A public hospital group is about to tender for driverless pallet trucks and I want us to bid. Their porters haul pallets by hand from the dock to the stores, through corridors with staff and patients about. We need a low-lift truck that finds its own way (we can't put wires or markers in the buildings), fetches a pallet, sets it down and goes off to charge by itself. It has to stop for people, to ISO 3691-4. A porter must also be able to drive it by hand and see what it's doing.

It carries 1,000 kg at a 600 mm load centre, on 800 x 1,200 EN 13698-1 pallets taken from the short side: 600 mm between the outer blocks, a 145 mm middle block, 100 mm from floor to underside. Pallets must rise at least 80 mm off the floor, and loads stand up to 1,500 mm high with the pallet. Nothing may be wider than the pallet or taller than 2,100 mm. Truck and pallet share lift cars 1,800 mm deep and rated for 1,250 kg, so keep the truck itself under 220 kg. Outer turning radius 1.55 m at most. It should do at least 0.9 m/s on the straight, indoors, with ramps up to 2%. It's 48 V, with four hours on a charge: a quarter of the time driving loaded, a quarter empty, ten lifts an hour. Someone will lean on it, so 100 N at the very top mustn't bend it or tip it over.

Figure on 200 a year, priced in the middle of the market; the tender scores price heavily. Their own technicians must reach battery and electronics with hand tools, without disturbing the navigation. We're a sheet-metal and welding shop: a few small moulds are fine, press tools and castings aren't, and our welded frames come out a millimetre or so off.

# The design

**What the lift car and the pallet fix**

The lift car leaves 600 mm for everything in front of a 1,200 mm pallet. The pallet allows two forks between its outer blocks, no higher than 100 mm when lowered. I take forks 170 wide at 400 centres, 570 over both, with tops at 85. That leaves 15 mm beside each outer block, 42 beside the middle one and 15 above.

The load cases are 1,000 kg spread over both forks, a 2% ramp, a bump at full thrust and a 100 N push at the top.

**Carrying the load between the wheels**

A counterbalanced truck would hang the load at least 600 mm ahead of its front axle. With at most 600 mm for its own body, it would need more than 1,000 kg of counterweight. So the load sits between a wheel under the body and a roller in each fork.

With the forks up, the drive wheel is at y 132, the load at 975 and the rollers at 1,273. The payload puts 9.81 × 843 / 1,141 / 2 = 3.6 kN on each roller, about 3.8 with the truck's own weight. Each roller is 74 in diameter and 70 wide, on two sealed 6204 bearings. Lowered, it lies 6 mm under the fork's top plate.

**One wheel that drives and steers**

Two fixed drive wheels would fight the fork rollers, which can't swivel, in every turn. One steered wheel on the centre line, turning 90° each way, lets the truck pivot about a point between the rollers. Two sprung casters, about 250 N each, steady the body and leave the weight on the drive wheel.

- **Traction:** rolling resistance at an assumed 2% plus the ramp takes 2 × 0.02 × 1,180 × 9.81 = 463 N, or 35 Nm on a 150 mm wheel. A 750 W motor through 22.5:1 gives 46 Nm and 1.05 m/s. The wheel carries most with the forks low, when the rollers take 7.4 kN: 11.6 − 7.4 − 0.5 = 3.7 kN; the bought gearbox is rated for 4.9.
- **Steering:** turning on the spot scrubs a 50 mm tyre, about 0.7 × 3,700 × 0.0125 = 32 Nm. A 200 W servo through 200:1 gives 115 Nm.

The motor stands upright on the gearbox and ends 390 above the floor, so the body is only 258 deep under a deck at 460. The motor never turns more than 190° between its stops, so it needs no slip ring. Its five leads lie in a flat coil between a drum on the motor and a tray on the frame, and where they flex the radius never falls below 38.5 mm.

**Lifting with one ram**

The ram moves as far as the forks do, 110 mm, so it carries the whole lifted weight. With about 78 kg of fork frame that is 1,078 × 9.81 = 10.6 kN, or 84 bar on a 40 mm ram. An electric screw would have to fit nut, thrust bearing and 110 mm of stroke into 215 mm between pins, and a ball screw would need a brake as well. In the hydraulic pack a check valve holds the load, a switch at 105 bar reports overload and a valve relieves at 110.

Vertical guide rails would need long, straight, machined faces on a welded frame. I use a parallelogram of cranks and guide links instead, 140 between pivots. They swing 23° either side of level, so the forks end where they began lengthwise. The top beam stays 31 mm behind the body, 28 over the screw heads, so it can't trap a finger.

The cranks are cut from S690. At the relief pressure, with a tenth lost to friction, about 1,200 kg can still be raised, which by estimate would bring the edge of their cross hole to yield in S355. That is too close to 1,000 kg; S690 nearly doubles the yield strength. The estimate still needs a test. Fatigue there, at some 300 MPa each rated lift, has to be worked out too.

**Rods that keep the fork tips level**

Each crank pushes a rod, and the rod swings the roller's rocker down. With the forks low the rod needs 3.7 × 130 / 32 = 15 kN. A 25 mm rod, 866 between pins, buckles at about 53 kN. It has a coarse thread at one end and a fine one at the other, so one turn changes its length by 0.5 mm and levels the fork.

The forks are bent from 5 mm S355. A spread load bends each by about 0.66 kNm near the middle; over a section modulus of 13,000 mm³ that is 50 MPa, plus 10 from the rod's reaction.

**Frames that come out a millimetre off**

At 200 a year, laser-cut and folded plate needs no tools of its own. Moulds go only where they stay small: handle, antenna base, lenses and tyres. The accuracy comes after welding:

- Lift pin bores are line-reamed through access holes.
- The slewing bearing's seat, 154 across and 2 deep, is milled in the welded frame.
- Shim rings beside the links, and shims behind the mast's legs, take up what is left.
- Jack screws close a 3 mm gap and carry the rods' thrust, wherever the weld has left the brace.

**Seeing over the load**

A raised load tops out at 1,595. The navigation lidar's window starts at 1,794, under a guard that ends at 1,890. A single post would stand over the drive and bend sideways. An arch of 30 x 40 x 2 tube straddles the body, and two legs tied at the top are several times stiffer sideways than one. The touchscreen hangs on a crossbar between them.

**Stopping for people**

Two safety scanners look out through slots in the bumper, 106 above the floor. The spring-applied brake gives 5 × 22.5 / 0.075 = 1,500 N. Down a 2% ramp that stops 1,200 kg from 1.05 m/s in 0.52 m; whether the other 0.28 m of the 0.8 m field covers reaction time and scanner tolerance has to be worked out. Pressure strips back up the scanners, and sensors in the fork tips watch the way in. The safety relay allows full speed only when steering straight; in turns, forks first and by hand it allows 0.3 m/s. The handle drives only while its enable button is held.

**Power and charging**

The battery holds 48 × 23 = 1,104 Wh. Electronics take about 140 W, and driving and lifting about 105 W on average over the stated duty: roughly 4.5 hours. Two brass bars in the bumper meet the charger, so nobody plugs anything in. They lie 25 mm behind the strips' nose.

**Assembly and service**

Both frames are welded, reamed and coated. The linkages are built on the bench and laid into the forks from below. Then the ram, cranks and guide links are pinned between the two frames, the drive unit goes in from below and the electronics from above. The arch is bolted on, and the hood slides on from the front.

For service the lid comes off, six M4 screws and two fan plugs free the hood and it slides forward; arch and lidar stay put. The battery comes out on the left behind a door with four screws.

**Check against the brief**

- Payload: to be tested with a proof load. The sums above cover wheels, ram, rods and forks, but not the cranks, guide links, rockers and carriage.
- Pallet fit: met, with 15 mm at the tightest.
- Lift off the floor: met, 95 mm for 80 asked.
- Width and height: met, 712 over the screw heads and 1,890, of 800 and 2,100.
- Length with pallet: met, 1,619 of 1,800.
- Mass: budget 180 kg; a piece-by-piece estimate comes nearer 200. To be weighed.
- Turning radius: met, 1.38 m of 1.55 with the forks down.
- Speed: met at 1.05 m/s for 0.9, on the straight only.
- Ramp: met, 463 N needed and 612 available continuously.
- Bump at full thrust, 1,520 N: rail and frame still to be worked out.
- Four hours: to be tested when new. Aged to 80%, the battery lasts 3.6, so it must grow to 4 × 245 / 0.8 = 1,225 Wh.
- 100 N push: met. The legs see about 30 MPa, and the uprights of the lidar's guard 50 N × 60 mm / 62 mm³ = 48. Sideways, 189 Nm stands against about 350 for the empty truck, though the sprung casters let it lean some 3° first.
- Seeing over a 1,500 mm load: met, the lidar's window starts 199 mm above it.
- Finding its way without wires or markers, and fetching pallets: to be tested on site.
- ISO 3691-4: not met beside or behind the forks, where people go unseen; the rest is to be assessed.
- Self-charging: contacts drawn, charger not yet.
- Hand driving: drawn, but the handle, 529 above the floor, makes porters stoop and must move higher.
- Hand-tool service: provided; the pallet camera comes off with the lid, so check its aim afterwards.
- Price: not costed.

Weak spots I accept: each upright of the lidar's guard shades about 13°. The screen's centre, at 841, is low for someone standing.

Besides the low handle and the small battery, I don't accept these:

- The steering motor's peak, 280 Nm at the wheel, puts 56 Nm on a reducer rated for 30; the driver must cap it at 150. The drive motor's peak of 114 Nm and the brake's 112 also exceed the drive gearbox's 46; the gearbox needs a short-time rating for both, or replacing.
- The arch's legs hide a wedge along each side of the forks from the scanners, hence the slow turns. Even a slow load can pin someone to a wall, so two more safety scanners must watch from behind the legs and under the raised pallet, which blocks any higher view along its flanks; their place within the pallet's width has to be worked out, and they add to the price. Forks first, two spot sensors can't cover the width, so the new scanners must.

The model that follows doesn't have these two scanners yet. They hold up the release, as do the changes and sums still open above, the proof load, the test of the cranks at the relief pressure, the rest of the assessment to ISO 3691-4 and a check that the added scanners see both flanks of a load in a turn.

design.py (build123d, millimetres) builds the pieces and their assembly, and ends with product, the parts list, where each made piece names the folder of its shop programs. Its other words: bodies: what moves as one, the first standing still; joins: how the copies of a body hold; joints: a tree, each at 0 in the pose drawn; loops: pins that close a linkage; couples: gears, screws, belts and cables; rolls: how it runs on the floor; springs: their two ends; cables: drawn only; order: each copy with the way it comes from, and how far; show: about six seconds of the product at work; along: threaded on before the wire is fixed; carries: the load of its use; yearly: how many are made in a year; spec: the ratings, loads, sizes and flows of such a product; drives: what moves each axis; tools: tool points with their payload; unit: two parts of one bought reducer or screw. Part 1 of 5:

FILE: design.py
"""Driverless low-lift pallet truck with an arch mast. x to the right, y from the front face to the fork tips, z up."""
import math
from functools import cache

from build123d import *


RIGHT, LEFT, REAR, FRONT, UP, DOWN = (1, 0, 0), (-1, 0, 0), (0, 1, 0), (0, -1, 0), (0, 0, 1), (0, 0, -1)
SIDES = (-1, 1)
CUT = Mode.SUBTRACT
PITCH = {3: 0.5, 4: 0.7, 5: 0.8, 6: 1, 8: 1.25, 10: 1.5, 16: 2}
CLEAR = {3: 3.4, 4: 4.5, 5: 5.5, 6: 6.6, 8: 9}
CLINCH_HOLE = {3: 4.2, 4: 5.4, 5: 6.4, 6: 8.7}
FINE_PITCH, GLAND_D = 1.5, 12  # cable glands are M12 x 1.5, EN 60423
PLAY = 0.05  # running fits; it comes off the shaft
SUNK_HEAD = 2.24  # ISO 10642, times the thread
LEAD_IN = 0.5
EDGE_BREAK = 0.3  # on the cut edges of plates and panels that a hand meets


def sin(degrees):
    return math.sin(math.radians(degrees))


def cos(degrees):
    return math.cos(math.radians(degrees))


def tan(degrees):
    return math.tan(math.radians(degrees))


def circle_of(radius, count, start=0, about=(0, 0)):
    return [(about[0] + radius * cos(start + 360 * k / count), about[1] + radius * sin(start + 360 * k / count)) for k in range(count)]


def grid(us, vs):
    return [(u, v) for u in us for v in vs]


def both(half, about=0):
    return about - half, about + half


# Hood
BODY_HALF = 352
BODY_REAR = 258
FLAT_HALF = 190
CHEEK_ANGLE = 10
DECK_Z = 460
SKIN = 2
SKIRT_Z = 30
SHELL_REAR, DECK_REAR_HALF = 173, 318  # the hood ends before the arch's legs and between them, and slides off to the front
REAR_HALF, REAR_RETURN_Y, BAND_Z, BAND_NOTCH_Z = 322, 217, 335, 356  # the rear panel stays on the frame
LEDGE_PLAN = [(168, 246, 3), (168, 232, 3), (315, 232, 3)]  # its top flange carries the deck
PANEL_SCREWS = grid((-270, -110, 110, 270), [343])  # x, z
HOOD_POST = (150, 170)  # y, z; one screw holds each side of the shell
SHELL_EDGE_Z, SHELL_NOTCH_Z, SHELL_CORNER_Z = 131, 136, 143
SHELL_SCREWS, CHEEK_SCREW = grid(both(168), [139]), (74, 143)  # x, z; along the cheek, z
HATCH_PLAN = [(184, 32, 8), (184, 226, 6), (168, 226, 6), (168, 244, 6)]
LID_HALF, LID_Y, LID_T = 192, (2, 254), 3
LID_Z = DECK_Z + LID_T
FRONT_LID_SCREWS, REAR_LID_SCREWS = grid(both(182), [18]), grid(both(182), [243])
LID_SCREWS = FRONT_LID_SCREWS + REAR_LID_SCREWS
FAN_X, FAN_Y, FAN_SIZE, FAN_T = 240, 88, 80, 15
FAN_HOLES = grid(both(71.5 / 2), both(71.5 / 2))  # 80 mm fan pattern
GUARD_SIZE, GUARD_H, GUARD_FLOOR, WIRE_GUARD_T = 86, 10, 3, 2
DOORWAY_Y, DOORWAY_Z = 40, (200, 430)  # battery door on the left
DOOR_Y, DOOR_Z = (34, SHELL_REAR), (186, 446)
DOOR_SCREWS = grid((70, 140), (193, 439))  # y, z
PANEL_HOLE = 22.5  # 22 mm control devices, IEC 60947-5-1
KEY_AT = (235, 420)  # y, z; behind the left leg

# Bumper
RAIL_T, RAIL_HALF, RAIL_REAR, RAIL_Z = 3, 349.5, 60, (40, 160)
FLANK_REAR = 170  # under the scan slot the rail runs on to the arch's legs
STRIP_Z, STRIP_H, STRIP_RUN = 61, 38, 155
STRIP_D, STRIP_WALL, STRIP_GIVE = 36, 3, 22  # once the ribbon in its nose has switched, the hollow behind it folds up
RIBBON_W, RIBBON_T, RIBBON_LEAD, RIBBON_HOLE, RAIL_HOLE = 16, 4, 30, 6, 8
RIBBON_Y = -STRIP_GIVE - 2 * STRIP_WALL
MIDDLE_LEADS, CORNER_LEADS = both(FLAT_HALF - RIBBON_LEAD), (RIBBON_LEAD, RIBBON_LEAD + 25)
BASE_Z, BASE_T, BASE_REAR, BRACKET_X, BRACKET_T = RAIL_Z[0], 6, 100, 100, 8  # the base frame backs the rail behind the strips
BASE_FRAME_TOP = BASE_Z + BASE_T
SCANNER_X, SCANNER_Y, SCANNER_TURN = 305, 69, 45  # a safety scanner in each front corner watches the way ahead and its own flank
SCANNER_SIZE, SCANNER_BASE_H, SCANNER_H, SCAN_H = 80, 47, 86, 60
SCANNER_HOLES, SCANNER_PORT = grid(both(22), both(22)), (20, 30)  # the port as y, z
SLOT_X, SLOT_Z = 120, both(12, BASE_FRAME_TOP + SCAN_H)  # they look through slots in the black rail that run open round its corners
SHIELD_X, SHIELD_Y, SHIELD_L, SHIELD_H = 182, 50, 126, 78  # a wall behind each slot keeps hands off the wheels and their dirt off the scanner
LIGHT_AT, LIGHT_Z, LED_PITCH = 125, 129, 11  # along the cheek
LEDS = [LED_PITCH * k for k in range(-2, 3)]
LENS_L, LENS_H, LENS_T = 64, 16, 2
LIGHT_POSTS = grid(both(20), [12])
LIGHT_BOARD_X, LIGHT_BOARD_Y, LIGHT_STANDOFF = (-27, 27), (-5, 19), 6
LIGHT_PLUG = (0, 12)
BOARD_T = 1.6
CHARGE_L, CHARGE_H, CHARGE_T, CHARGE_Z = 190, 46, 10, 111
BAR_L, BAR_H, BAR_T, BAR_SUNK, BAR_PITCH = 100, 12, 8, 7, 22  # the bars lie 25 behind the strip's nose
BAR_SCREW_X, CHARGE_SCREWS = 35, grid(both(84), both(13))
TERMINAL_D, TERMINAL_L, TERMINAL_WINDOW = 9, 12, (both(46), both(21, CHARGE_Z))  # the rail is cut away round all live metal

# Arch, screen and lidar
ARCH_HALF, ARCH_Y, ARCH_FOOT, KNEE_Z, CROWN_Z, LEAN, ARCH_R = 350, 195, BASE_FRAME_TOP, 765, 1720, 9, 110
TUBE_W, TUBE_D, TUBE_WALL, TUBE_R = 30, 40, 2, 4
LEG_X = ARCH_HALF - TUBE_W / 2
ARCH_SCREWS = grid(both(10, ARCH_Y), (84, 125, 245))  # y, z
SHIM_T, SHIM_Z = 2, (70, 260)  # between leg and side plate; 1 and 3 thick ones take up the frame's width
LEG_CABLE_Z, CROWN_CABLE_X, CROWN_HOLE, BAR_CABLE_X, BAR_HOLE = 400, 15, 16, 88, 15  # cable ways
SLEEVE_D, SLEEVE_WALL, SLEEVE_HOLE, LEG_HOLE = 12, 2.5, 12.1, 24
CROSSBAR_Z, CROSSBAR_D = 815, 25
SADDLE_L, SADDLE_T, SADDLE_DROP = 152, 3, 24
SADDLE_Z = CROWN_Z + SADDLE_T
HOOP_HALF, HOOP_TOP, HOOP_T, HOOP_W, HOOP_R = 69, 1890, 5, 15, 10  # a flat bar on edge
HOOP_FOOT_T, HOOP_FOOT_H = 4, 45
SEAT_D, SEAT_TOP_D, SEAT_H, SEAT_SCREW_X = 130, 106, 13, 40
POST_D, POST_H, POSTS = 10, 23, grid(both(32), both(32))
LIDAR_D, LIDAR_BASE_H, LIDAR_H = 110, 35, 97
LIDAR_Z = SADDLE_Z + SEAT_H + POST_H
SCREEN_W, SCREEN_H, SCREEN_T, SCREEN_Z = 320, 220, 45, 841
GLASS_W, GLASS_H = 226, 156
SCREEN_PLUG_X, SCREEN_PLUG_Y, SCREEN_PLUG_L = (-2, 22), -26, 8
VESA = grid(both(37.5), both(37.5))  # VESA 75
CLAMP_X, CLAMP_W, CLAMP_H, CLAMP_T, CLAMP_GAP, CLAMP_SCREW = 53, 18, 54, 17, 1, 19
SCREEN_PLATE_T = 6
SCREEN_Y = ARCH_Y - CLAMP_T - SCREEN_PLATE_T

# Antenna base and handle on the lid
BASE_PLAN = [(79, 190, 6), (107, 238, 6), (107, 254, 6)]  # x, y, corner radius
BASE_H, MOULD_WALL = 70, 2.5
DRAFT = 1  # the mouldings lean by a degree
BASE_SCREWS = grid(both(88), [238])
ANTENNAS, ANTENNA_L = grid(both(65), [222]), 240
PALM_Y, RESET_Y = 230, 204
CAMERA_Z, CAMERA_H, CAMERA_T, CAMERA_SCREW_X, CAMERA_CABLE, CAMERA_HOLE = 43, 46, 14, 17, 16, 10
RADIO_AT, RADIO_SCREW_X = (51, 221), 18
BASE_CABLE = (-32, 218)
HANDLE_HALF, HANDLE_Y, HANDLE_H = 24, (58, 189.5), 66
HANDLE_PLAN = [(HANDLE_HALF, HANDLE_Y[0], 10), (HANDLE_HALF, HANDLE_Y[1], 6)]
HANDLE_SCREWS = grid([0], (115, 172))
HANDLE_CABLE, HANDLE_HOLE = (0, 144), 16
HOOD_HALF, HOOD_FLARE, HOOD_FRONT = 39, 20, 68
THROTTLE_Y, THROTTLE_Z, THROTTLE_SCREW_X = 80, 21, 11
ENABLE_Y, STICK_Y, CONTROL_Z, BUTTON_HOLE = 134, 153, 38, 12.4  # under the hood's flares: hold-to-run button on the left, thumb stick on the right
LID_PLUG_HALF, LID_PLUG_Y, LID_PLUG_H, LID_PLUG_T = 22, (46, 74), 20, 2

# Drive frame
SIDE_T, SIDE_POST_Y = 8, 172
FRAME_HALF = ARCH_HALF - TUBE_W - SHIM_T - SIDE_T
PLATE_Z, PLATE_T, PLATE_FRONT, PLATE_CORNER = 220, 12, 14, 34
PLATE_TOP = PLATE_Z + PLATE_T
BULKHEAD_Y, BULKHEAD_T, BULKHEAD_LOW, BULKHEAD_TOP = 248, 8, 60, 352
LUG_T, LUG_GAP, LUG_FRONT, LUG_Z = 10, 27, 190, (118, 334)
SHIM_RING_T = 1.5  # rings of 0.5 to 3, picked at assembly, take up the weldment's error and leave a link 0.5 a side
LUG_X = (LUG_GAP + LUG_T) / 2  # from the middle of a link to the middle of its lugs
ACCESS_HOLE = 24  # lets the line reamer through the outer plates of both weldments
SHELF_X, SHELF_Z, SHELF_T = 173, 150, 10
HOSE_X, HOSE_Z, HOSE_HOLE = 160, 256, 22
PLATE_CABLE_X, PLATE_CABLE_Y, PLATE_HOLE = 145, 196, 26
PLATE_CABLE_HOLES = grid(both(PLATE_CABLE_X), [PLATE_CABLE_Y])
GLAND_XS, GLAND_Y = (125, 145, 165), 25  # for the bumper's cables
PLATE_GLANDS = grid([*[-x for x in GLAND_XS], *GLAND_XS[1:]], [GLAND_Y])
DRIVE_ROOM, CASTER_ROOM = 104, 73  # radii that the base frame leaves free

# Steered drive
STEER_Y = 132
WHEEL_D, WHEEL_W, RIM_D, RIM_BORE, WEB_X, PILOT_D = 150, 50, 136, 116, (-17, -5), 25
WHEEL_SCREWS = circle_of(23, 5, 90)
SPUR_RATIO, BEVEL_RATIO, LAY_X = 3, 7.5, 54
CASE_TOP = 190
AXLE_BEARING_X = (13, 40)
MODULE, RING_TEETH, PINION_TEETH, GEAR_W, BACKLASH = 2, 100, 20, 22, 0.15
RACE_R, RING_BORE_R = 77, 59
RING_SCREWS, RING_DOWELS, CASE_SCREWS = circle_of(68, 6), circle_of(68, 1, 150), circle_of(87, 6)
RING_SEAT, DOWEL_HOLE = 2, 6.5  # a recess, milled after welding, seats and centres the inner ring; the dowel only clocks it
CAM_R, CAM_W, CAM_T, CAM_ANGLE, CAM_GAP = 88, 16, 6, 10, 1  # the steering switch is on while the wheel is within this angle of straight ahead
CAM_SCREWS, STEER_SWITCH_AT = [circle_of(CAM_R, 1, a)[0] for a in both(5, 270)], (0, -CAM_R)
STOP_ANGLE, STOP_LUG = 95, 30
MOTOR_D, MOTOR_L, BRAKE_L, ENCODER_D, ENCODER_L, MOTOR_FLANGE = 90, 135, 35, 40, 30, 8
MOTOR_SCREWS = circle_of(52, 4, 45)
BRAKE_Z = CASE_TOP + MOTOR_L
ENCODER_Z = BRAKE_Z + BRAKE_L
PINION_ANGLE, REDUCER_RATIO = 36, 40
PINION_AT = circle_of(MODULE * (RING_TEETH + PINION_TEETH) / 2, 1, PINION_ANGLE, (0, STEER_Y))[0]
REDUCER_L, REDUCER_PILOT, REDUCER_SHAFT, KEY_W = 80, 40, 14, 5  # 60 mm planetary frame
REDUCER_SCREWS, SERVO_SCREWS, SERVO_L = circle_of(26, 4, 45), circle_of(35, 4, 45), 100

# The motor's leads: a flat band on edge, coiled like a clock spring between a drum on the motor and a tray on the frame
COIL_T, COIL_CORES, COIL_START, COIL_ANGLE = 5, 5, 270, 540
COIL_H = COIL_T * COIL_CORES
DRUM_R, DRUM_ROOF, DRUM_FLOOR, COIL_ROOM_R, COIL_WALL, COIL_FLOOR, COIL_GAP = 36, 2, 5, 73, 2.5, 3, 1
COIL_R = (DRUM_R + COIL_T / 2, COIL_ROOM_R - COIL_T / 2)  # 7.7 lead diameters at the least
COIL_POST_L, COIL_POSTS = 130, [circle_of(83, 1, a)[0] for a in (50, 145, 320)]
COIL_Z = PLATE_TOP + COIL_POST_L + COIL_FLOOR  # the band's lower edge
SPOUT = (-60, -30)  # x; the tray grips the band here
GRIP_R = 25  # the drum grips it in a curved channel that leads to the motor's socket
GRIP_AT, MOTOR_PLUG_X, MOTOR_PLUG_Y = (0, GRIP_R - COIL_R[0]), both(4.5, -GRIP_R), (-6, 8)
DRUM_H = COIL_Z + COIL_H - ENCODER_Z
DRUM_SCREWS, RELEASE_SCREWS = circle_of(28.5, 2, 145), circle_of(28.5, 2, 115)

# Sprung casters
CASTER_X, CASTER_Y, CASTER_D, TRAIL, CASTER_PLATE_T = 222, 146, 75, 28, 5
CASTER_HOLES = grid(both(40), both(30))  # 100 x 85 top plate
CASTER_PIVOT, CASTER_SWING = (-20, 61.5), (-6, 14)  # y, z; the wheel drops 5 and rises 12
SPRING_Y, SPRING_Z, SPRING_OD, SPRING_WIRE = 20, (83, 128), 30, 4

# Fork frame
FORK_X, FORK_W = 200, 170
FORK_L, FORK_Z, FORK_BOTTOM, FORK_T, FORK_R = 1150, 85, 15, 5, 7.5
BEAM_D, BEAM_H, BEAM_WALL, BEAM_R, VENT_X, VENT_D = 80, 40, 4, 6, 100, 6
FINGER_GAP = 31  # from the body to the top beam, at its least; ISO 13854 asks for 25
WALL_HALF, WALL_T, WALL_TOP, WALL_BOTTOM = 305, 6, 360, 15
BEAM_HALF = FORK_X + FORK_W / 2 - WALL_T  # the carriage's sides stand in line with the forks' outer webs
BEAM_Y = BODY_REAR + FINGER_GAP
WALL_Y = BEAM_Y + BEAM_D
HEEL_Y = WALL_Y + WALL_T
TIP_Y, TIP_L, TIP_R = HEEL_Y + FORK_L, 60, 20
EYE_W, EYE_H, EYE_Z, EYE_SCREW_X = 44, 24, 40, 30  # tip sensor window
BUFFER_X, BUFFER_Z, BUFFER_W, BUFFER_H, BUFFER_T, BUFFER_FLOOR = 292, 132, 24, 66, 10, 4  # the pallet runs up against them
BUFFER_HOLES = grid([0], both(22))
RIB_GAP, RIB_D = 46, 50
RIB_X = (RIB_GAP + LUG_T) / 2
RIB_OUT = RIB_GAP / 2 + LUG_T
SILL_D, SILL_H, SILL_HALF = 20, 10, FORK_X - RIB_OUT
GUSSET_X, GUSSET_TOP = FORK_X - (FORK_W - WALL_T) / 2, 200  # a gusset stands in line with each fork's inner web
BAR_X, BAR_W, BAR_END_Y, BAR_END_H = 60, 20, HEEL_Y + 1030, 28  # pivot bars and brace under the fork
JACK_GAP, JACK_L, BRACE_T = 3, 25, 10  # jack screws in the brace are run up against the bars, wherever the weld has left it
BRACE_Y = BAR_END_Y + JACK_GAP
JACK_SCREWS = grid(both(BAR_X), [FORK_Z - FORK_T - BAR_END_H / 2])  # x, z
PALLET_SENSOR_AT = (-50, 112)  # x, z; flush in the wall, it looks at the pallet's deck, within the middle board of an EN 13698-1 one
PALLET_GLAND_X = -80  # its lead enters the body clear of the steered drive
FORK_SCREWS = grid(both(BAR_X), (HEEL_Y + 844, HEEL_Y + 1007))
FORK_CABLE_X, FORK_CABLE_Z, WALL_CABLE_X, LEAD_HOLE = 76, 58, 133, 14
CONDUIT_D, CONDUIT_WALL, CONDUIT_Y = 14, 1.5, (HEEL_Y + 70, HEEL_Y + 760)  # carries the tip sensor's lead along the inner web
CONDUIT_X = FORK_X - FORK_W / 2 + FORK_T + CONDUIT_D / 2

# Lift linkage, its points as (y, z) with the forks down
STROKE, LINK_L, LINK_T, LINK_RISE = 110, 140, 20, 145
BULKHEAD_GLANDS = [(x, z + STROKE / 2) for x, z in (*grid(both(WALL_CABLE_X), [FORK_CABLE_Z]), (PALLET_GLAND_X, PALLET_SENSOR_AT[1]))]  # the fork frame's leads flex equally up and down
LINK_ANGLE = math.degrees(math.asin(STROKE / 2 / LINK_L))
SHAFT = (WALL_Y - 23, 90)
ARM = (-LINK_L * cos(LINK_ANGLE), STROKE / 2)
CRANK_PIVOT = (SHAFT[0] + ARM[0], SHAFT[1] + ARM[1])
LINK_PIVOT, LINK_END = (CRANK_PIVOT[0], CRANK_PIVOT[1] + LINK_RISE), (SHAFT[0], SHAFT[1] + LINK_RISE)
THROW, THROW_ANGLE = 40, 40
CRANK_R, CRANK_BACK = 21, 10  # the crank's back rises over its hub, where the cross pin passes
CRANK_EYE = (-THROW * sin(THROW_ANGLE), -THROW * cos(THROW_ANGLE))
ROLLER_D, ROLLER_W, ROLLER_HUB_D = 74, 70, 60
ROCKER = (HEEL_Y + 820, 31)
ROLLER = (130, ROLLER_D / 2 - ROCKER[1])
HORN, HORN_ANGLE = 33, 15
ROCKER_EYE = (-HORN * sin(HORN_ANGLE), HORN * cos(HORN_ANGLE))
BRIDGE, BRIDGE_D, ARM_T, ARM_GAP = (60, 8), 30, 10, 74
ROD_FRONT = (SHAFT[0] + CRANK_EYE[0], SHAFT[1] + CRANK_EYE[1])
ROD_REAR = (ROCKER[0] + ROCKER_EYE[0], ROCKER[1] + ROCKER_EYE[1])
ROD_SPAN = math.dist(ROD_FRONT, ROD_REAR)
ROD_SLOPE = math.degrees(math.atan2(ROD_REAR[1] - ROD_FRONT[1], ROD_REAR[0] - ROD_FRONT[0]))
CLEVIS_W, CLEVIS_H, CLEVIS_GAP, CLEVIS_SLOT, CLEVIS_R, CLEVIS_L, CLEVIS_PIN = 38, 24, 22, 42, 5.5, 66, 16
ROD_D, ROD_THREAD, ROD_THREAD_L, ROD_IN, TOMMY_HOLE = 25, 16, 42, 20, 6
ROD_PITCHES = (PITCH[ROD_THREAD], FINE_PITCH)
ROD_L = round(ROD_SPAN - 2 * (CLEVIS_L - ROD_IN))
PIN_D, PIN_L, PIN_RELIEF, SHAFT_D = 20, 2 * RIB_OUT + 2, 2, 25
FLANGE_D, FLANGE_T, LOCK_R, LOCK_HOLE = 40, 4, 15, 6  # one screw through its flange keeps a pivot pin from turning and from sliding out
BUSH_D, SHAFT_BUSH_D, EYE_BUSH_D, BUSH_L, BUSH_FLANGE = 23, 28, 18, 10, 1.5  # wrapped bushes with a PTFE lining, ISO 3547; they run dry
CRANK_PIN, CRANK_PIN_L, AXLE_PIN, KEEPER_PIN = 8, 55, 5, 4
KEEPER_X = (CLEVIS_W + CLEVIS_GAP) / 4
HORN_HOLE, BRIDGE_HOLE = PIN_D + 1, BRIDGE_D + 0.2
CLIP_D, CLIP_T, CLIP_GROOVE = 23.9, 1.2, 1.3  # DIN 471
SHAFT_CLIP_X = FORK_X + RIB_OUT + BUSH_FLANGE + 2
SHAFT_SHIM_D, SHAFT_SHIM_T = 35, 1.8  # DIN 988 rings under the circlips, picked at assembly, leave the fork frame 0.2 to 0.3 a side on the cross shaft
RAM_FOOT, RAM_L, RAM_TILT, RAM_D, BARREL_D, RAM_EYE_W = (BULKHEAD_Y + 40, 80), 215, 5, 40, 52, RIB_GAP - 3
RAM_HEAD = (RAM_FOOT[0] + RAM_L * sin(RAM_TILT), RAM_FOOT[1] + RAM_L * cos(RAM_TILT))
LOCK_ANGLES = {CRANK_PIVOT: 90, LINK_PIVOT: 270, LINK_END: 90, RAM_FOOT: 180, RAM_HEAD: 270}  # where each pin's screw lies, from +y toward +z
RELIEF_BAR, OVERLOAD_BAR = 110, 105  # both lie above what the rated load takes while it rises, with the friction of the bushes and the ram's seals
LOWERING_FLOW = 3  # l/min; a cartridge in the power pack lets the forks sink at 40 mm/s, whatever the load
NEWTONS_A_BAR = math.pi * RAM_D ** 2 / 40
FLAG_Y, FLAG_Z, TRIP = WALL_Y - RIB_D - 24, (149, 169), 3  # a flag on the carriage rib trips each lift switch 3 before its end of the stroke
LIFT_SWITCHES = grid([FLAG_Y + 8], (FLAG_Z[0] + TRIP, FLAG_Z[1] + STROKE - TRIP))
SWITCH_FACE, SWITCH_SET = RIB_OUT - FORK_X + 2, 5  # 2 from the flag; slots let each switch be set 5 up or down
SWITCH_LEG_X, SWITCH_LEG_T, SWITCH_FOOT_X = SWITCH_FACE + 12, 3, -118
SWITCH_SCREWS, SWITCH_LEADS_AT = grid([SWITCH_FOOT_X - 10], (178, 250)), (-96, 245)  # x, z

# Electrics inside the body
BATTERY_X, BATTERY_Y, BATTERY_Z = (-FRAME_HALF - SIDE_T, -78), (42, 168), (238, 426)
BATTERY_SCREWS = grid((70, 140), [210])  # y, z
TRAY_SCREWS = grid((-260, -140), (85, 125))
SOCKET_AT, SOCKET_H, SOCKET_SCREWS = (-67, 86), 50, grid([0], both(24))  # the battery plugs itself in as it slides home
BATTERY_PLUG = (both(12, SOCKET_AT[1]), (246, 274))  # y, z
PACK_AT, PACK_SCREWS, PRESSURE_SWITCH_AT = (168, 93), grid([0], both(28)), (11, 45)
CONTACTORS, CONTACTOR_SCREW_X = grid(both(44), [36]), 24
FUSE_HALF, FUSE_Y, FUSE_H, FUSE_POSTS = 72, (10, 52), 32, grid(both(80), [22])  # the fuse box stands over the contactors
PRECHARGE_AT, PRECHARGE_H, PRECHARGE_SCREWS = (112, 24), 26, grid(both(16), [0])
RESISTOR_AT, RESISTOR_L, RESISTOR_SCREWS = (215, 33), 49, [(s * 39.7 / 2, s * 21.4 / 2) for s in SIDES]  # the 50 W case's pattern
CONVERTER_AT, CONVERTER_SCREWS = (-139, 115), grid(both(26), both(52))
TRACTION_DRIVER, STEERING_DRIVER = (-104, 300, 120, 34), (11, 300, 100, 28)  # x, z, width, depth
DRIVER_H, DRIVER_SCREW_Z, DRIVER_SOCKET_H, DRIVER_SOCKET_Y = 70, 40, 6, 16
STANDOFFS, STANDOFF_L = grid((85, 275), (38, 156)), 100
RACK_X, RACK_Y, RACK_T = (76, 322), (30, 164), 2
RACK_Z = PLATE_TOP + STANDOFF_L + RACK_T
RACK_MID = 96
COMPUTER_X, COMPUTER_HALF, COMPUTER_SCREWS = 266, 44, grid(both(40), both(56))
PORT_Z, PORT_L, FRONT_PORTS = 28, 6, {"supply": -38, "lid": -22}
REAR_PORTS = {"board": -42, "relay": -28, "drivers": -14, "screen data": 0, "screen supply": 14, "lidar": 28}
DIN_X, DIN_L, DIN_SCREW_X, BLOCK_W, BLOCK_H, RELAY_W, RELAY_H = 106, 58, 18, 12, 50, 45, 90
BLOCK_X, RELAY_X = DIN_X - RELAY_W / 2, DIN_X + BLOCK_W / 2
IO_X, IO_W, IO_L, IO_STANDOFF = 173, 72, 104, 10
IO_POSTS = grid(both(17), both(47))
IO_Z = RACK_Z - RACK_T + IO_STANDOFF
IO_ROWS = [42 - 12 * k for k in range(8)]
IO_PLUGS = {
    **{name: (-30, y) for name, y in zip(("lift low", "lift high", "pallet", "safe", "supply"), IO_ROWS[3:])},
    **{name: (30, y) for name, y in zip(("bus", "left fan", "right fan", "left light", "right light", "pump", "valve"), IO_ROWS)},
}


def across(x):
    """The plane square to X at x; its sketch coordinates are (y, z)."""
    return Plane.YZ.offset(x)


def facing(y):
    """The plane square to Y at y, looking to the front; its sketch coordinates are (x, z)."""
    return Plane.XZ.offset(-y)


def level(z):
    return Plane.XY.offset(z)


def at(point, way=UP):
    """A place whose z axis points along way."""
    return Location(Plane(point, z_dir=way))


def outline(plane, corners):
    """A closed sketch through corners (u, v) or (u, v, radius)."""
    with BuildSketch(plane) as sketch:
        Polygon(*[c[:2] for c in corners], align=None)
        for c in corners:
            if len(c) > 2:
                fillet(sketch.vertices().sort_by_distance((*c[:2], 0))[0], c[2])
    return sketch.sketch


def window(plane, us, vs, radius=0):
    return outline(plane, [(u, v, radius) if radius else (u, v) for u, v in ((us[0], vs[0]), (us[1], vs[0]), (us[1], vs[1]), (us[0], vs[1]))])


def mirrored(corners):
    """The corners of a right half, followed by those of the left one."""
    return [*corners, *[(-c[0], *c[1:]) for c in reversed(corners)]]


def folded(plane, path, thickness, radius):
    """The section of a bent sheet. The path runs along its outer face and turns left at each bend."""
    points = [Vector(*p) for p in path]
    normals = [Vector(a.Y - b.Y, b.X - a.X).normalized() for a, b in zip(points, points[1:])]
    inner = [p + (m + n) * (thickness / (1 + m.dot(n))) for p, m, n in zip(points, [normals[0], *normals], [*normals, normals[-1]])]
    side = lambda line, r: [(p.X, p.Y, r) if 0 < k < len(line) - 1 else (p.X, p.Y) for k, p in enumerate(line)]
    return outline(plane, side(points, radius + thickness) + side(inner, radius)[::-1])


def deburred(sheet, thickness):
    """A sheet with the edges of its outline and windows broken on both faces; they are brushed by hand on the flat blank."""
    with BuildPart() as part:
        add(sheet)
        normals = {}
        for face in part.faces():
            for edge in face.edges():
                normals.setdefault(edge, []).append(face.normal_at(edge @ 0.5))
        square = [edge for edge, sides in normals.items() if sides[0].dot(sides[-1]) < 0.5]
        chamfer([edge for edge in square if not edge.is_closed and abs(edge.length - thickness) > 0.1], EDGE_BREAK)
    return part.part


def lever(plane, *pairs):
    """Bosses (u, v, radius), each pair joined by its tangents."""
    with BuildSketch(plane) as sketch:
        for a, b in pairs:
            heading = math.degrees(math.atan2(b[1] - a[1], b[0] - a[0]))
            spread = math.degrees(math.acos((a[2] - b[2]) / math.dist(a[:2], b[:2])))
            touch = lambda c, s: (c[0] + c[2] * cos(heading + s * spread), c[1] + c[2] * sin(heading + s * spread))
            with BuildLine():
                Line(touch(a, -1), touch(b, -1))
                ThreePointArc(touch(b, -1), touch(b, 0), touch(b, 1))
                Line(touch(b, 1), touch(a, 1))
                ThreePointArc(touch(a, 1), touch(a, 180 / spread), touch(a, -1))
            make_face()
    return sketch.sketch


def block(xs, ys, zs, mode=Mode.ADD):
    with Locations((min(xs), min(ys), min(zs))):
        Box(abs(xs[1] - xs[0]), abs(ys[1] - ys[0]), abs(zs[1] - zs[0]), align=Align.MIN, mode=mode)


def bosses(plane, points, diameter, height, mode=Mode.ADD):
    """Cylinders that stand on the plane; a negative height goes the other way."""
    with Locations(*[Location(plane) * Pos(u, v, height / 2) for u, v in points]):
        Cylinder(diameter / 2, abs(height), mode=mode)


def holes(plane, points, diameter, depth):
    bosses(plane, points, diameter, depth, CUT)


def seats(plane, points, diameter, depth):
    """Reamed through holes with a lead-in at both mouths."""
    r = diameter / 2
    holes(plane, points, diameter, depth)
    for u, v in points:
        with Locations(Location(plane) * Pos(u, v, LEAD_IN / 2), Location(plane) * Pos(u, v, depth - LEAD_IN / 2) * Rot(180, 0, 0)):
            Cone(r + LEAD_IN, r, LEAD_IN, mode=CUT)


def sunk_holes(plane, points, size, depth):
    """Clearance holes for ISO 10642 screws, down from the plane."""
    with Locations(*[Location(plane) * Pos(u, v) for u, v in points]):
        CounterSinkHole(CLEAR[size] / 2, SUNK_HEAD * size / 2, depth, 90)


def turned(profile, axis=Axis.Z, mode=Mode.ADD):
    """Revolves corners (radius, height) about Z, or about an axis parallel to X or Z."""
    origin, way = axis.position, axis.direction
    side = Vector(1, 0, 0) if abs(way.Z) else Vector(0, 0, 1)
    revolve(outline(Plane(origin, x_dir=side, z_dir=side.cross(way)), profile), axis, mode=mode)


def sleeve(bore, outside, z0, z1, edge=0.5):
    """The profile of a ring with all four edges chamfered."""
    a, b = bore / 2, outside / 2
    return [(a + edge, z0), (b - edge, z0), (b, z0 + edge), (b, z1 - edge), (b - edge, z1), (a + edge, z1), (a, z1 - edge), (a, z0 + edge)]


def gear_outline(plane, teeth, first=0):
    """Involute teeth of 20 degrees; the first one points along the angle first."""
    pitch_r = MODULE * teeth / 2
    base_r, root_r, tip_r = pitch_r * cos(20), pitch_r - 1.25 * MODULE, pitch_r + MODULE
    involute = lambda r: math.degrees(math.tan(a := math.acos(min(1, base_r / r))) - a)
    half = lambda r: 90 / teeth - math.degrees(BACKLASH / 2 / pitch_r) + involute(pitch_r) - involute(r)
    polar = lambda r, a: plane.from_local_coords((r * cos(a), r * sin(a)))
    low, edges = max(base_r, root_r), []
    for k in range(teeth):
        middle = first + 360 * k / teeth
        for s in SIDES:
            edges.append(Edge.make_three_point_arc(*[polar(r, middle + s * half(r)) for r in (low, pitch_r, tip_r)]))
            if low > root_r:
                edges.append(Edge.make_line(polar(root_r, middle + s * half(low)), polar(low, middle + s * half(low))))
        edges.append(Edge.make_three_point_arc(*[polar(tip_r, middle + s * half(tip_r)) for s in (-1, 0, 1)]))
        edges.append(Edge.make_three_point_arc(*[polar(root_r, middle + a) for a in (half(low), 180 / teeth, 360 / teeth - half(low))]))
    return Face(Wire.combine(edges)[0])


def crease(inset):
    """Where the flat middle meets the right cheek, on a face that lies inset behind the outer one."""
    return FLAT_HALF - inset * tan(CHEEK_ANGLE / 2), inset


def cheek_y(x, inset=0):
    return inset + (x - crease(inset)[0]) * tan(CHEEK_ANGLE)


def on_cheek(side, along, z):
    """A place on the bumper rail's cheek: x along it, y into the body."""
    x, y = crease(SKIN)
    return Pos(side * x, y, z) * Rot(0, 0, side * CHEEK_ANGLE) * Pos(side * along, 0, 0)


def shifted(points, by):
    return [(u + by[0], v + by[1]) for u, v in points]


def lock_screw(pivot):
    return circle_of(LOCK_R, 1, LOCK_ANGLES[pivot], pivot)


def driver_screws(driver):
    x, z, width, _ = driver
    return grid(both(width / 2 - 12, x), both(DRIVER_SCREW_Z, z))


STEER_AT = (0, STEER_Y)
FAN_SCREWS = [p for s in SIDES for p in shifted(FAN_HOLES, (s * FAN_X, FAN_Y))]
CONTACTOR_SCREWS = [(x + s * CONTACTOR_SCREW_X, y) for x, y in CONTACTORS for s in SIDES]
DRIVER_SCREWS = driver_screws(TRACTION_DRIVER) + driver_screws(STEERING_DRIVER)
CASTER_SCREWS = [p for s in SIDES for p in shifted(CASTER_HOLES, (s * CASTER_X, CASTER_Y))]
SCANNERS = [Pos(s * SCANNER_X, SCANNER_Y, BASE_FRAME_TOP) * Rot(0, 0, s * SCANNER_TURN) for s in SIDES]
SCANNER_SCREWS = [tuple((p * Pos(u, v)).position)[:2] for p in SCANNERS for u, v in SCANNER_HOLES]
CHEEK_SCREWS = [on_cheek(s, *CHEEK_SCREW) * Rot(90, 0, 0) for s in SIDES]
BUFFER_SCREWS = [p for s in SIDES for p in shifted(BUFFER_HOLES, (s * BUFFER_X, BUFFER_Z))]
TERMINALS = grid([0], both(BAR_PITCH / 2))
BAR_SCREWS = grid(both(BAR_SCREW_X), both(BAR_PITCH / 2))


# ---------------------------------------------------------------- drive frame


def make_drive_plate():
    stop = STOP_ANGLE + STOP_LUG / 2
    with BuildPart() as part:
        edge = [(FLAT_HALF + 4, PLATE_FRONT), (FRAME_HALF, PLATE_CORNER), (FRAME_HALF, BULKHEAD_Y)]
        extrude(outline(level(0), mirrored(edge)), PLATE_T)
        with BuildSketch(Plane((0, STEER_Y, 0))):  # the ends of the wider sector are the steering stops
            Circle(RING_BORE_R)
            Polygon((0, 0), *[(100 * cos(a), 100 * sin(a)) for a in (stop - 180, 0, 180 - stop)], align=None, mode=CUT)
            Circle(MOTOR_D / 2 + 1.5)
        extrude(amount=PLATE_T, mode=CUT)
        turned([(0, 0), (RACE_R + LEAD_IN, 0), (RACE_R, LEAD_IN), (RACE_R, RING_SEAT), (0, RING_SEAT)], Axis((*STEER_AT, 0), UP), CUT)
        holes(level(0), shifted(RING_SCREWS, STEER_AT), CLEAR[8], PLATE_T)
        holes(level(0), shifted(RING_DOWELS, STEER_AT), DOWEL_HOLE, PLATE_T)
        holes(level(0), shifted([STEER_SWITCH_AT], STEER_AT), 12, PLATE_T)
        holes(level(0), PLATE_GLANDS, GLAND_D, PLATE_T)
        seats(level(0), [PINION_AT], REDUCER_PILOT, PLATE_T)
        holes(level(0), shifted(REDUCER_SCREWS, PINION_AT), CLEAR[5], PLATE_T)
        holes(level(0), shifted(PACK_SCREWS, PACK_AT), CLEAR[8], PLATE_T)
        holes(level(0), TRAY_SCREWS + STANDOFFS + FUSE_POSTS + shifted(COIL_POSTS, STEER_AT), 5, PLATE_T)
        holes(level(0), CONTACTOR_SCREWS + shifted(CONVERTER_SCREWS, CONVERTER_AT) + shifted(SOCKET_SCREWS, SOCKET_AT) + shifted(PRECHARGE_SCREWS, PRECHARGE_AT), 4, PLATE_T)
        holes(level(0), shifted(RESISTOR_SCREWS, RESISTOR_AT), 3, PLATE_T)
        holes(level(0), PLATE_CABLE_HOLES, PLATE_HOLE, PLATE_T)
    return part.part


def make_bulkhead():
    slot = both(LUG_GAP / 2, FORK_X)
    with BuildPart() as part:
        edge = [(60, SKIRT_Z), (130, BULKHEAD_LOW), (FRAME_HALF, BULKHEAD_LOW), (FRAME_HALF, BULKHEAD_TOP), (slot[1], BULKHEAD_TOP), (slot[1], 244, 5), (slot[0], 244, 5), (slot[0], BULKHEAD_TOP)]
        extrude(outline(facing(0), mirrored(edge)), -BULKHEAD_T)
        for s in SIDES:
            extrude(window(facing(0), both(LUG_GAP / 2, s * FORK_X), (92, 198), 5), -BULKHEAD_T, mode=CUT)
        holes(facing(0), BULKHEAD_GLANDS, GLAND_D, -BULKHEAD_T)
        holes(facing(0), [SWITCH_LEADS_AT], LEAD_HOLE, -BULKHEAD_T)
        holes(facing(0), [(HOSE_X, HOSE_Z)], HOSE_HOLE, -BULKHEAD_T)
        holes(facing(0), DRIVER_SCREWS, 4, -BULKHEAD_T)
        holes(facing(0), PANEL_SCREWS + SWITCH_SCREWS, 5, -BULKHEAD_T)
    return part.part


def side_plate_sheet():
    rear, side = BULKHEAD_Y + BULKHEAD_T, across(-SIDE_T / 2)
    with BuildPart() as part:
        edge = [(PLATE_CORNER, SHELF_Z), (SIDE_POST_Y, SHELF_Z, 3), (SIDE_POST_Y, BASE_FRAME_TOP), (rear, BASE_FRAME_TOP), (rear, BULKHEAD_TOP), (SIDE_POST_Y, BULKHEAD_TOP, 10),
                (SIDE_POST_Y, PLATE_TOP), (PLATE_CORNER, PLATE_TOP)]
        extrude(outline(side, edge), SIDE_T)
        holes(side, ARCH_SCREWS + BATTERY_SCREWS, 6, SIDE_T)
        holes(side, [HOOD_POST], 4, SIDE_T)
        holes(side, [CRANK_PIVOT, LINK_PIVOT], ACCESS_HOLE, SIDE_T)
    return part.part


def make_side_plate():
    return deburred(side_plate_sheet(), SIDE_T)


def lug(edge, pivot, locks=True):
    with BuildPart() as part:
        extrude(outline(across(-LUG_T / 2), edge), LUG_T)
        seats(across(-LUG_T / 2), [pivot], PIN_D, LUG_T)
        if locks:
            holes(across(-LUG_T / 2), lock_screw(pivot), 5, LUG_T)
    return part.part


def make_frame_rib():
    """It stands on the caster shelf and bridges the caster's screws."""
    shelf = SHELF_Z + SHELF_T
    return lug([(PLATE_FRONT, PLATE_Z), (PLATE_FRONT, shelf), (CASTER_Y - 52, shelf), (CASTER_Y - 44, shelf + 8, 6), (LUG_FRONT, shelf + 8, 6), (LUG_FRONT, LUG_Z[0], 20), (BULKHEAD_Y, LUG_Z[0]),
                (BULKHEAD_Y, PLATE_Z)], CRANK_PIVOT)


def make_crank_lug():
    return lug([(LUG_FRONT, PLATE_Z), (LUG_FRONT, LUG_Z[0], 20), (BULKHEAD_Y, LUG_Z[0]), (BULKHEAD_Y, PLATE_Z)], CRANK_PIVOT, locks=False)


def make_link_lug():
    return lug([(LUG_FRONT, PLATE_TOP), (BULKHEAD_Y, PLATE_TOP), (BULKHEAD_Y, LUG_Z[1]), (LUG_FRONT, LUG_Z[1], 24)], LINK_PIVOT)


def make_foot_lug():
    """Its spine runs up the bulkhead, in front of the barrel, and takes the ram's moment to the drive plate."""
    y = BULKHEAD_Y + BULKHEAD_T
    return lug([(y, SKIRT_Z), (y + 18, SKIRT_Z, 5), (y + 54, 62, 15), (y + 54, 101, 15), (y + 14, 101, 6), (y + 14, PLATE_Z), (y + 3, PLATE_TOP), (y, PLATE_TOP)], RAM_FOOT)


def make_caster_shelf():
    """The right-hand one; turned over, it serves on the left."""
    inset = SKIN + RAIL_T
    with BuildPart() as part:
        extrude(outline(level(0), [(SHELF_X, inset), crease(inset), (FRAME_HALF, cheek_y(FRAME_HALF, inset)), (FRAME_HALF, LUG_FRONT), (SHELF_X, LUG_FRONT)]), SHELF_T)
        holes(level(0), shifted(CASTER_HOLES, (CASTER_X, CASTER_Y)), 8, SHELF_T)
    return part.part


def make_base_frame():
    """Takes a bump from the rail back to the side plates; the scanners and the arch's legs stand on it."""
    inset, side, rear = SKIN + RAIL_T, RAIL_HALF - RAIL_T, BULKHEAD_Y + BULKHEAD_T
    leg_front, leg_rear = both(TUBE_D / 2, ARCH_Y)
    with BuildPart() as part:
        edge = [crease(inset), (side, cheek_y(side, inset), 5), (side, leg_front - 4), (ARCH_HALF, leg_front), (ARCH_HALF, leg_rear, 3), (FRAME_HALF + SIDE_T, leg_rear + 20),
                (FRAME_HALF + SIDE_T, rear), (FRAME_HALF, rear), (FRAME_HALF, leg_front, 20), (CASTER_X, CASTER_Y), (CASTER_X, BASE_REAR)]
        with BuildSketch():
            add(outline(Plane.XY, mirrored(edge)))
            with Locations(STEER_AT):
                Circle(DRIVE_ROOM, mode=CUT)
            with Locations(*grid(both(CASTER_X), [CASTER_Y])):
                Circle(CASTER_ROOM, mode=CUT)
        extrude(amount=BASE_T)
        holes(level(0), SCANNER_SCREWS, CLEAR[5], BASE_T)
        holes(level(0), [p for p in shifted(CONVERTER_SCREWS, CONVERTER_AT) + shifted(PACK_SCREWS, PACK_AT) if p[1] < BASE_REAR], 16, BASE_T)  # for the screwdriver
    return part.part


def make_rail_bracket():
    """Hangs from the drive plate and backs the rail beside the charge block; the charge leads pass in front of its neck."""
    front = SKIN + RAIL_T
    with BuildPart() as part:
        edge = [(front, BASE_FRAME_TOP), (40, BASE_FRAME_TOP), (88, PLATE_Z), (36, PLATE_Z), (36, RAIL_Z[1], 8), (front, RAIL_Z[1])]
        extrude(outline(across(-BRACKET_T / 2), edge), BRACKET_T)
    return part.part


def make_switch_bracket():
    """Holds both lift switches behind the bulkhead."""
    (y, low), (_, high) = LIFT_SWITCHES
    root = BULKHEAD_Y + BULKHEAD_T
    with BuildPart() as part:
        extrude(folded(level(low - 19), [(SWITCH_LEG_X, y + 12), (SWITCH_LEG_X, root), (SWITCH_FOOT_X, root)], SWITCH_LEG_T, SWITCH_LEG_T), high - low + 38, UP)
        holes(facing(root), SWITCH_SCREWS, CLEAR[5], -SWITCH_LEG_T)
        with BuildSketch(across(SWITCH_LEG_X)):
            with Locations(*LIFT_SWITCHES):
                SlotCenterToCenter(2 * SWITCH_SET, BUTTON_HOLE, rotation=90)
        extrude(amount=SWITCH_LEG_T, mode=CUT)
    return part.part

# ---------------------------------------------------------------- bumper


def bumper_rail_sheet():
    with BuildPart() as part:
        half = [crease(SKIN), (RAIL_HALF, cheek_y(RAIL_HALF, SKIN)), (RAIL_HALF, FLANK_REAR)]
        path = [(-x, y) for x, y in reversed(half)] + half
        extrude(folded(level(RAIL_Z[0]), path, RAIL_T, RAIL_T), RAIL_Z[1] - RAIL_Z[0])
        holes(facing(SKIN), SHELL_SCREWS, CLINCH_HOLE[4], -RAIL_T)
        holes(facing(SKIN), shifted(CHARGE_SCREWS, (0, CHARGE_Z)), CLINCH_HOLE[5], -RAIL_T)
        extrude(window(facing(SKIN), *TERMINAL_WINDOW, 3), -RAIL_T, mode=CUT)
        holes(facing(SKIN), grid(MIDDLE_LEADS, [STRIP_Z]), RAIL_HOLE, -RAIL_T)
        for s in SIDES:
            face, cheek = Plane(on_cheek(s, LIGHT_AT, LIGHT_Z) * Rot(90, 0, 0)), Plane(on_cheek(s, 0, 0) * Rot(90, 0, 0))
            holes(face, grid(LEDS, [0]), 6, -RAIL_T)
            holes(face, LIGHT_POSTS, CLINCH_HOLE[3], -RAIL_T)
            holes(cheek, grid([s * along for along in CORNER_LEADS], [STRIP_Z]), RAIL_HOLE, -RAIL_T)
            extrude(window(facing(0), sorted((s * SLOT_X, s * (RAIL_HALF + 10))), SLOT_Z, 4), FLANK_REAR, REAR, mode=CUT)
        for place in CHEEK_SCREWS:
            holes(Plane(place), [(0, 0)], CLINCH_HOLE[4], -RAIL_T)
        block(both(RAIL_HALF), (RAIL_REAR, FLANK_REAR), (SLOT_Z[1], RAIL_Z[1]), CUT)
    return part.part


def make_bumper_rail():
    return deburred(bumper_rail_sheet(), RAIL_T)


def make_slot_shield():
    with BuildPart() as part:
        extrude(outline(facing(0), mirrored([(SHIELD_L / 2, 0), (SHIELD_L / 2, SHIELD_H, 5)])), RAIL_T, REAR)
    return part.part


def strip_section():
    """The outside, the crush hollow and the ribbon's chamber, as (depth, height); a rib in the nose bears on the ribbon."""
    h, w, web, face = STRIP_H / 2, STRIP_WALL, -STRIP_WALL - STRIP_GIVE, RIBBON_Y - RIBBON_T
    outside = [(0, h), (RIBBON_Y, h), (-STRIP_D, h - 8)]
    hollow = [(-w, h - w), (web, h - w)]
    chamber = [(RIBBON_Y, h - 2 * w), (w - STRIP_D, h - 9), (w - STRIP_D, 2), (face - 0.3, 2)]
    return [half + [(u, -v) for u, v in reversed(half)] for half in (outside, hollow, chamber)]


def strip(x0, x1, mitres, leads):
    lean, (outside, *hollows) = STRIP_D * tan(CHEEK_ANGLE / 2), strip_section()
    with BuildPart() as part:
        extrude(outline(across(x0 - 5), outside), x1 - x0 + 10, RIGHT)
        for corners in hollows:
            extrude(outline(across(x0 - 5), corners), x1 - x0 + 10, RIGHT, mode=CUT)
        plan = [(x0, 0), (x0 - lean * mitres[0], -STRIP_D), (x1 + lean * mitres[1], -STRIP_D), (x1, 0)]
        extrude(outline(level(0), plan), STRIP_H, both=True, mode=Mode.INTERSECT)
        holes(facing(0), grid(leads, [0]), RIBBON_HOLE, -RIBBON_Y)
    return part.part


def make_middle_strip():
    return strip(*both(crease(SKIN)[0]), (1, 1), MIDDLE_LEADS)


def make_corner_strip():
    return strip(0, STRIP_RUN, (1, 0), CORNER_LEADS)


def lens_outside():
    with BuildPart() as part:
        extrude(window(level(0), both(LENS_L / 2), both(LENS_H / 2), 3), LENS_T, taper=DRAFT)
        for x in LEDS:
            turned([(0, LENS_T), (4, LENS_T), (3.9, 2 * LENS_T, 1.6), (0, 2 * LENS_T)], Axis((x, 0, 0), UP))
    return part.part


def make_lens():
    with BuildPart() as part:
        add(lens_outside())
        for x in LEDS:
            turned([(0, 0), (2.4, 0), (2.2, LENS_T, 1), (0, LENS_T)], Axis((x, 0, 0), UP), CUT)
    return part.part


def make_light_board():
    with BuildPart() as part:
        extrude(window(level(0), LIGHT_BOARD_X, LIGHT_BOARD_Y), BOARD_T)
        holes(level(0), LIGHT_POSTS, 3.2, BOARD_T)
    return part.part


def make_charge_block():
    with BuildPart() as part:
        extrude(window(level(0), both(CHARGE_L / 2), both(CHARGE_H / 2), 6), CHARGE_T)
        for v in both(BAR_PITCH / 2):
            extrude(window(level(CHARGE_T), both(BAR_L / 2 + 4), both(BAR_H / 2 + 0.2, v), 3.5), -BAR_SUNK, mode=CUT)
        holes(level(0), BAR_SCREWS, CLEAR[5], CHARGE_T)
        holes(level(0), TERMINALS, TERMINAL_D + 0.5, CHARGE_T)
        sunk_holes(level(CHARGE_T), CHARGE_SCREWS, 5, CHARGE_T)
    return part.part


def make_charge_bar():
    with BuildPart() as part:
        block(both(BAR_L / 2), both(BAR_H / 2), (0, BAR_T))
        holes(level(0), grid((0, *both(BAR_SCREW_X)), [0]), 5, BAR_T)
    return part.part


# ---------------------------------------------------------------- hood


def shell_sheet():
    """Its sides end above the scan slots."""
    with BuildPart() as part:
        half = [crease(0), (BODY_HALF, cheek_y(BODY_HALF)), (BODY_HALF, SHELL_REAR)]
        path = [(-x, y) for x, y in reversed(half)] + half
        extrude(folded(level(SLOT_Z[1]), path, SKIN, SKIN), DECK_Z - SKIN - SLOT_Z[1])
        notch = CHARGE_L / 2 + 2
        edge = [(notch, SHELL_NOTCH_Z), (notch, SHELL_EDGE_Z), (FLAT_HALF + 5, SHELL_EDGE_Z), (BODY_HALF - 8, SHELL_CORNER_Z), (BODY_HALF + 1, SHELL_CORNER_Z), (BODY_HALF + 1, 0)]
        extrude(outline(facing(0), mirrored(edge)), -45, mode=CUT)
        holes(facing(0), SHELL_SCREWS, CLEAR[4], -SKIN)
        for place in CHEEK_SCREWS:
            holes(Plane(place), [(0, 0)], CLEAR[4], SKIN + 1)
        for s in SIDES:
            holes(across(s * BODY_HALF), [HOOD_POST], CLEAR[4], -s * SKIN)
        left = across(-BODY_HALF)
        extrude(window(left, (DOORWAY_Y, BODY_REAR), DOORWAY_Z, 2), SKIN, mode=CUT)
        holes(left, DOOR_SCREWS, CLINCH_HOLE[4], SKIN)
    return part.part


def make_shell():
    return deburred(shell_sheet(), SKIN)


def make_deck():
    under = level(DECK_Z - SKIN)
    with BuildPart() as part:
        edge = [crease(0), (BODY_HALF, cheek_y(BODY_HALF), 2 * SKIN), (BODY_HALF, SHELL_REAR), (DECK_REAR_HALF, SHELL_REAR, 2), (DECK_REAR_HALF, BODY_REAR, 2 * SKIN)]
        extrude(outline(under, mirrored(edge)), SKIN)
        extrude(outline(under, mirrored(HATCH_PLAN)), SKIN, mode=CUT)
        holes(under, FRONT_LID_SCREWS, CLINCH_HOLE[5], SKIN)
        holes(under, REAR_LID_SCREWS, CLEAR[5], SKIN)
        holes(under, grid(both(FAN_X), [FAN_Y]), FAN_SIZE - 4, SKIN)
        holes(under, FAN_SCREWS, CLEAR[4], SKIN)
    return part.part


def rear_panel_sheet():
    top, half, root = DECK_Z - SKIN, LEDGE_PLAN[-1][0], BODY_REAR - 3 * SKIN
    bend = top - 2 * SKIN
    with BuildPart() as part:
        extrude(folded(level(BAND_Z), mirrored([(REAR_HALF, REAR_RETURN_Y), (REAR_HALF, BODY_REAR)]), SKIN, SKIN), bend - 1 - BAND_Z)
        extrude(folded(across(-half), [(BODY_REAR, bend - 1), (BODY_REAR, top), (root, top)], SKIN, SKIN), 2 * half)
        extrude(outline(level(top - SKIN), mirrored([*LEDGE_PLAN, (half, root)])), SKIN)
        for x in both(FORK_X):  # the guide links rise into these
            extrude(window(facing(BODY_REAR), both(LUG_GAP / 2 + 5, x), (BAND_Z - 10, BAND_NOTCH_Z), 4), SKIN, mode=CUT)
        holes(facing(BODY_REAR), PANEL_SCREWS, CLEAR[5], SKIN)
        holes(level(top), REAR_LID_SCREWS, CLINCH_HOLE[5], -SKIN)
        holes(across(-REAR_HALF), [KEY_AT], PANEL_HOLE, SKIN)
    return part.part


def make_rear_panel():
    return deburred(rear_panel_sheet(), SKIN)


def make_lid():
    with BuildPart() as part:
        extrude(window(level(0), both(LID_HALF), LID_Y, 3), LID_T)
        holes(level(0), LID_SCREWS, CLEAR[5], LID_T)
        holes(level(0), BASE_SCREWS + HANDLE_SCREWS, CLINCH_HOLE[5], LID_T)
        holes(level(0), grid(both(THROTTLE_SCREW_X), [THROTTLE_Y]) + grid(both(RADIO_SCREW_X, RADIO_AT[0]), [RADIO_AT[1]]), CLEAR[3], LID_T)
        holes(level(0), [HANDLE_CABLE], HANDLE_HOLE, LID_T)
        extrude(window(level(0), (BASE_CABLE[0] - 16, 14), both(18, BASE_CABLE[1]), 8), LID_T, mode=CUT)
    return part.part


def make_battery_door():
    with BuildPart() as part:
        extrude(window(across(0), DOOR_Y, DOOR_Z, 6), SKIN)
        holes(across(0), DOOR_SCREWS, CLEAR[4], SKIN)
    return part.part


def make_battery_tray():
    y0, y1 = BATTERY_Y[0] - SKIN - 0.5, BATTERY_Y[1] + SKIN + 0.5
    with BuildPart() as part:
        extrude(folded(across(BATTERY_X[0] + 2), [(y0, 25), (y0, 0), (y1, 0), (y1, 25)], SKIN, SKIN), BATTERY_X[1] - BATTERY_X[0] - 2)
        holes(level(0), TRAY_SCREWS, CLEAR[5], SKIN)
    return part.part


def make_electronics_plate():
    with BuildPart() as part:
        extrude(window(level(0), RACK_X, RACK_Y, 4), RACK_T)
        holes(level(0), STANDOFFS, CLEAR[5], RACK_T)
        holes(level(0), shifted(COMPUTER_SCREWS, (COMPUTER_X, RACK_MID)), CLINCH_HOLE[4], RACK_T)
        holes(level(0), shifted(IO_POSTS, (IO_X, RACK_MID)), CLINCH_HOLE[3], RACK_T)
        holes(level(0), grid(both(DIN_SCREW_X, DIN_X), [RACK_MID]), CLINCH_HOLE[4], RACK_T)
    return part.part


def make_io_board():
    with BuildPart() as part:
        extrude(window(level(0), both(IO_W / 2), both(IO_L / 2)), BOARD_T)
        holes(level(0), IO_POSTS, 3.2, BOARD_T)
    return part.part


def cover(plan, height, inset=0):
    """The drafted outside of a moulded cover, or with an inset its inside."""
    with BuildPart() as part:
        with BuildSketch():
            add(outline(Plane.XY, mirrored(plan)))
            if inset:
                offset(amount=-inset)
        extrude(amount=height - inset, taper=DRAFT)
        fillet(part.edges().group_by(Axis.Z)[-1], MOULD_WALL + 1 - inset)
    return part.part
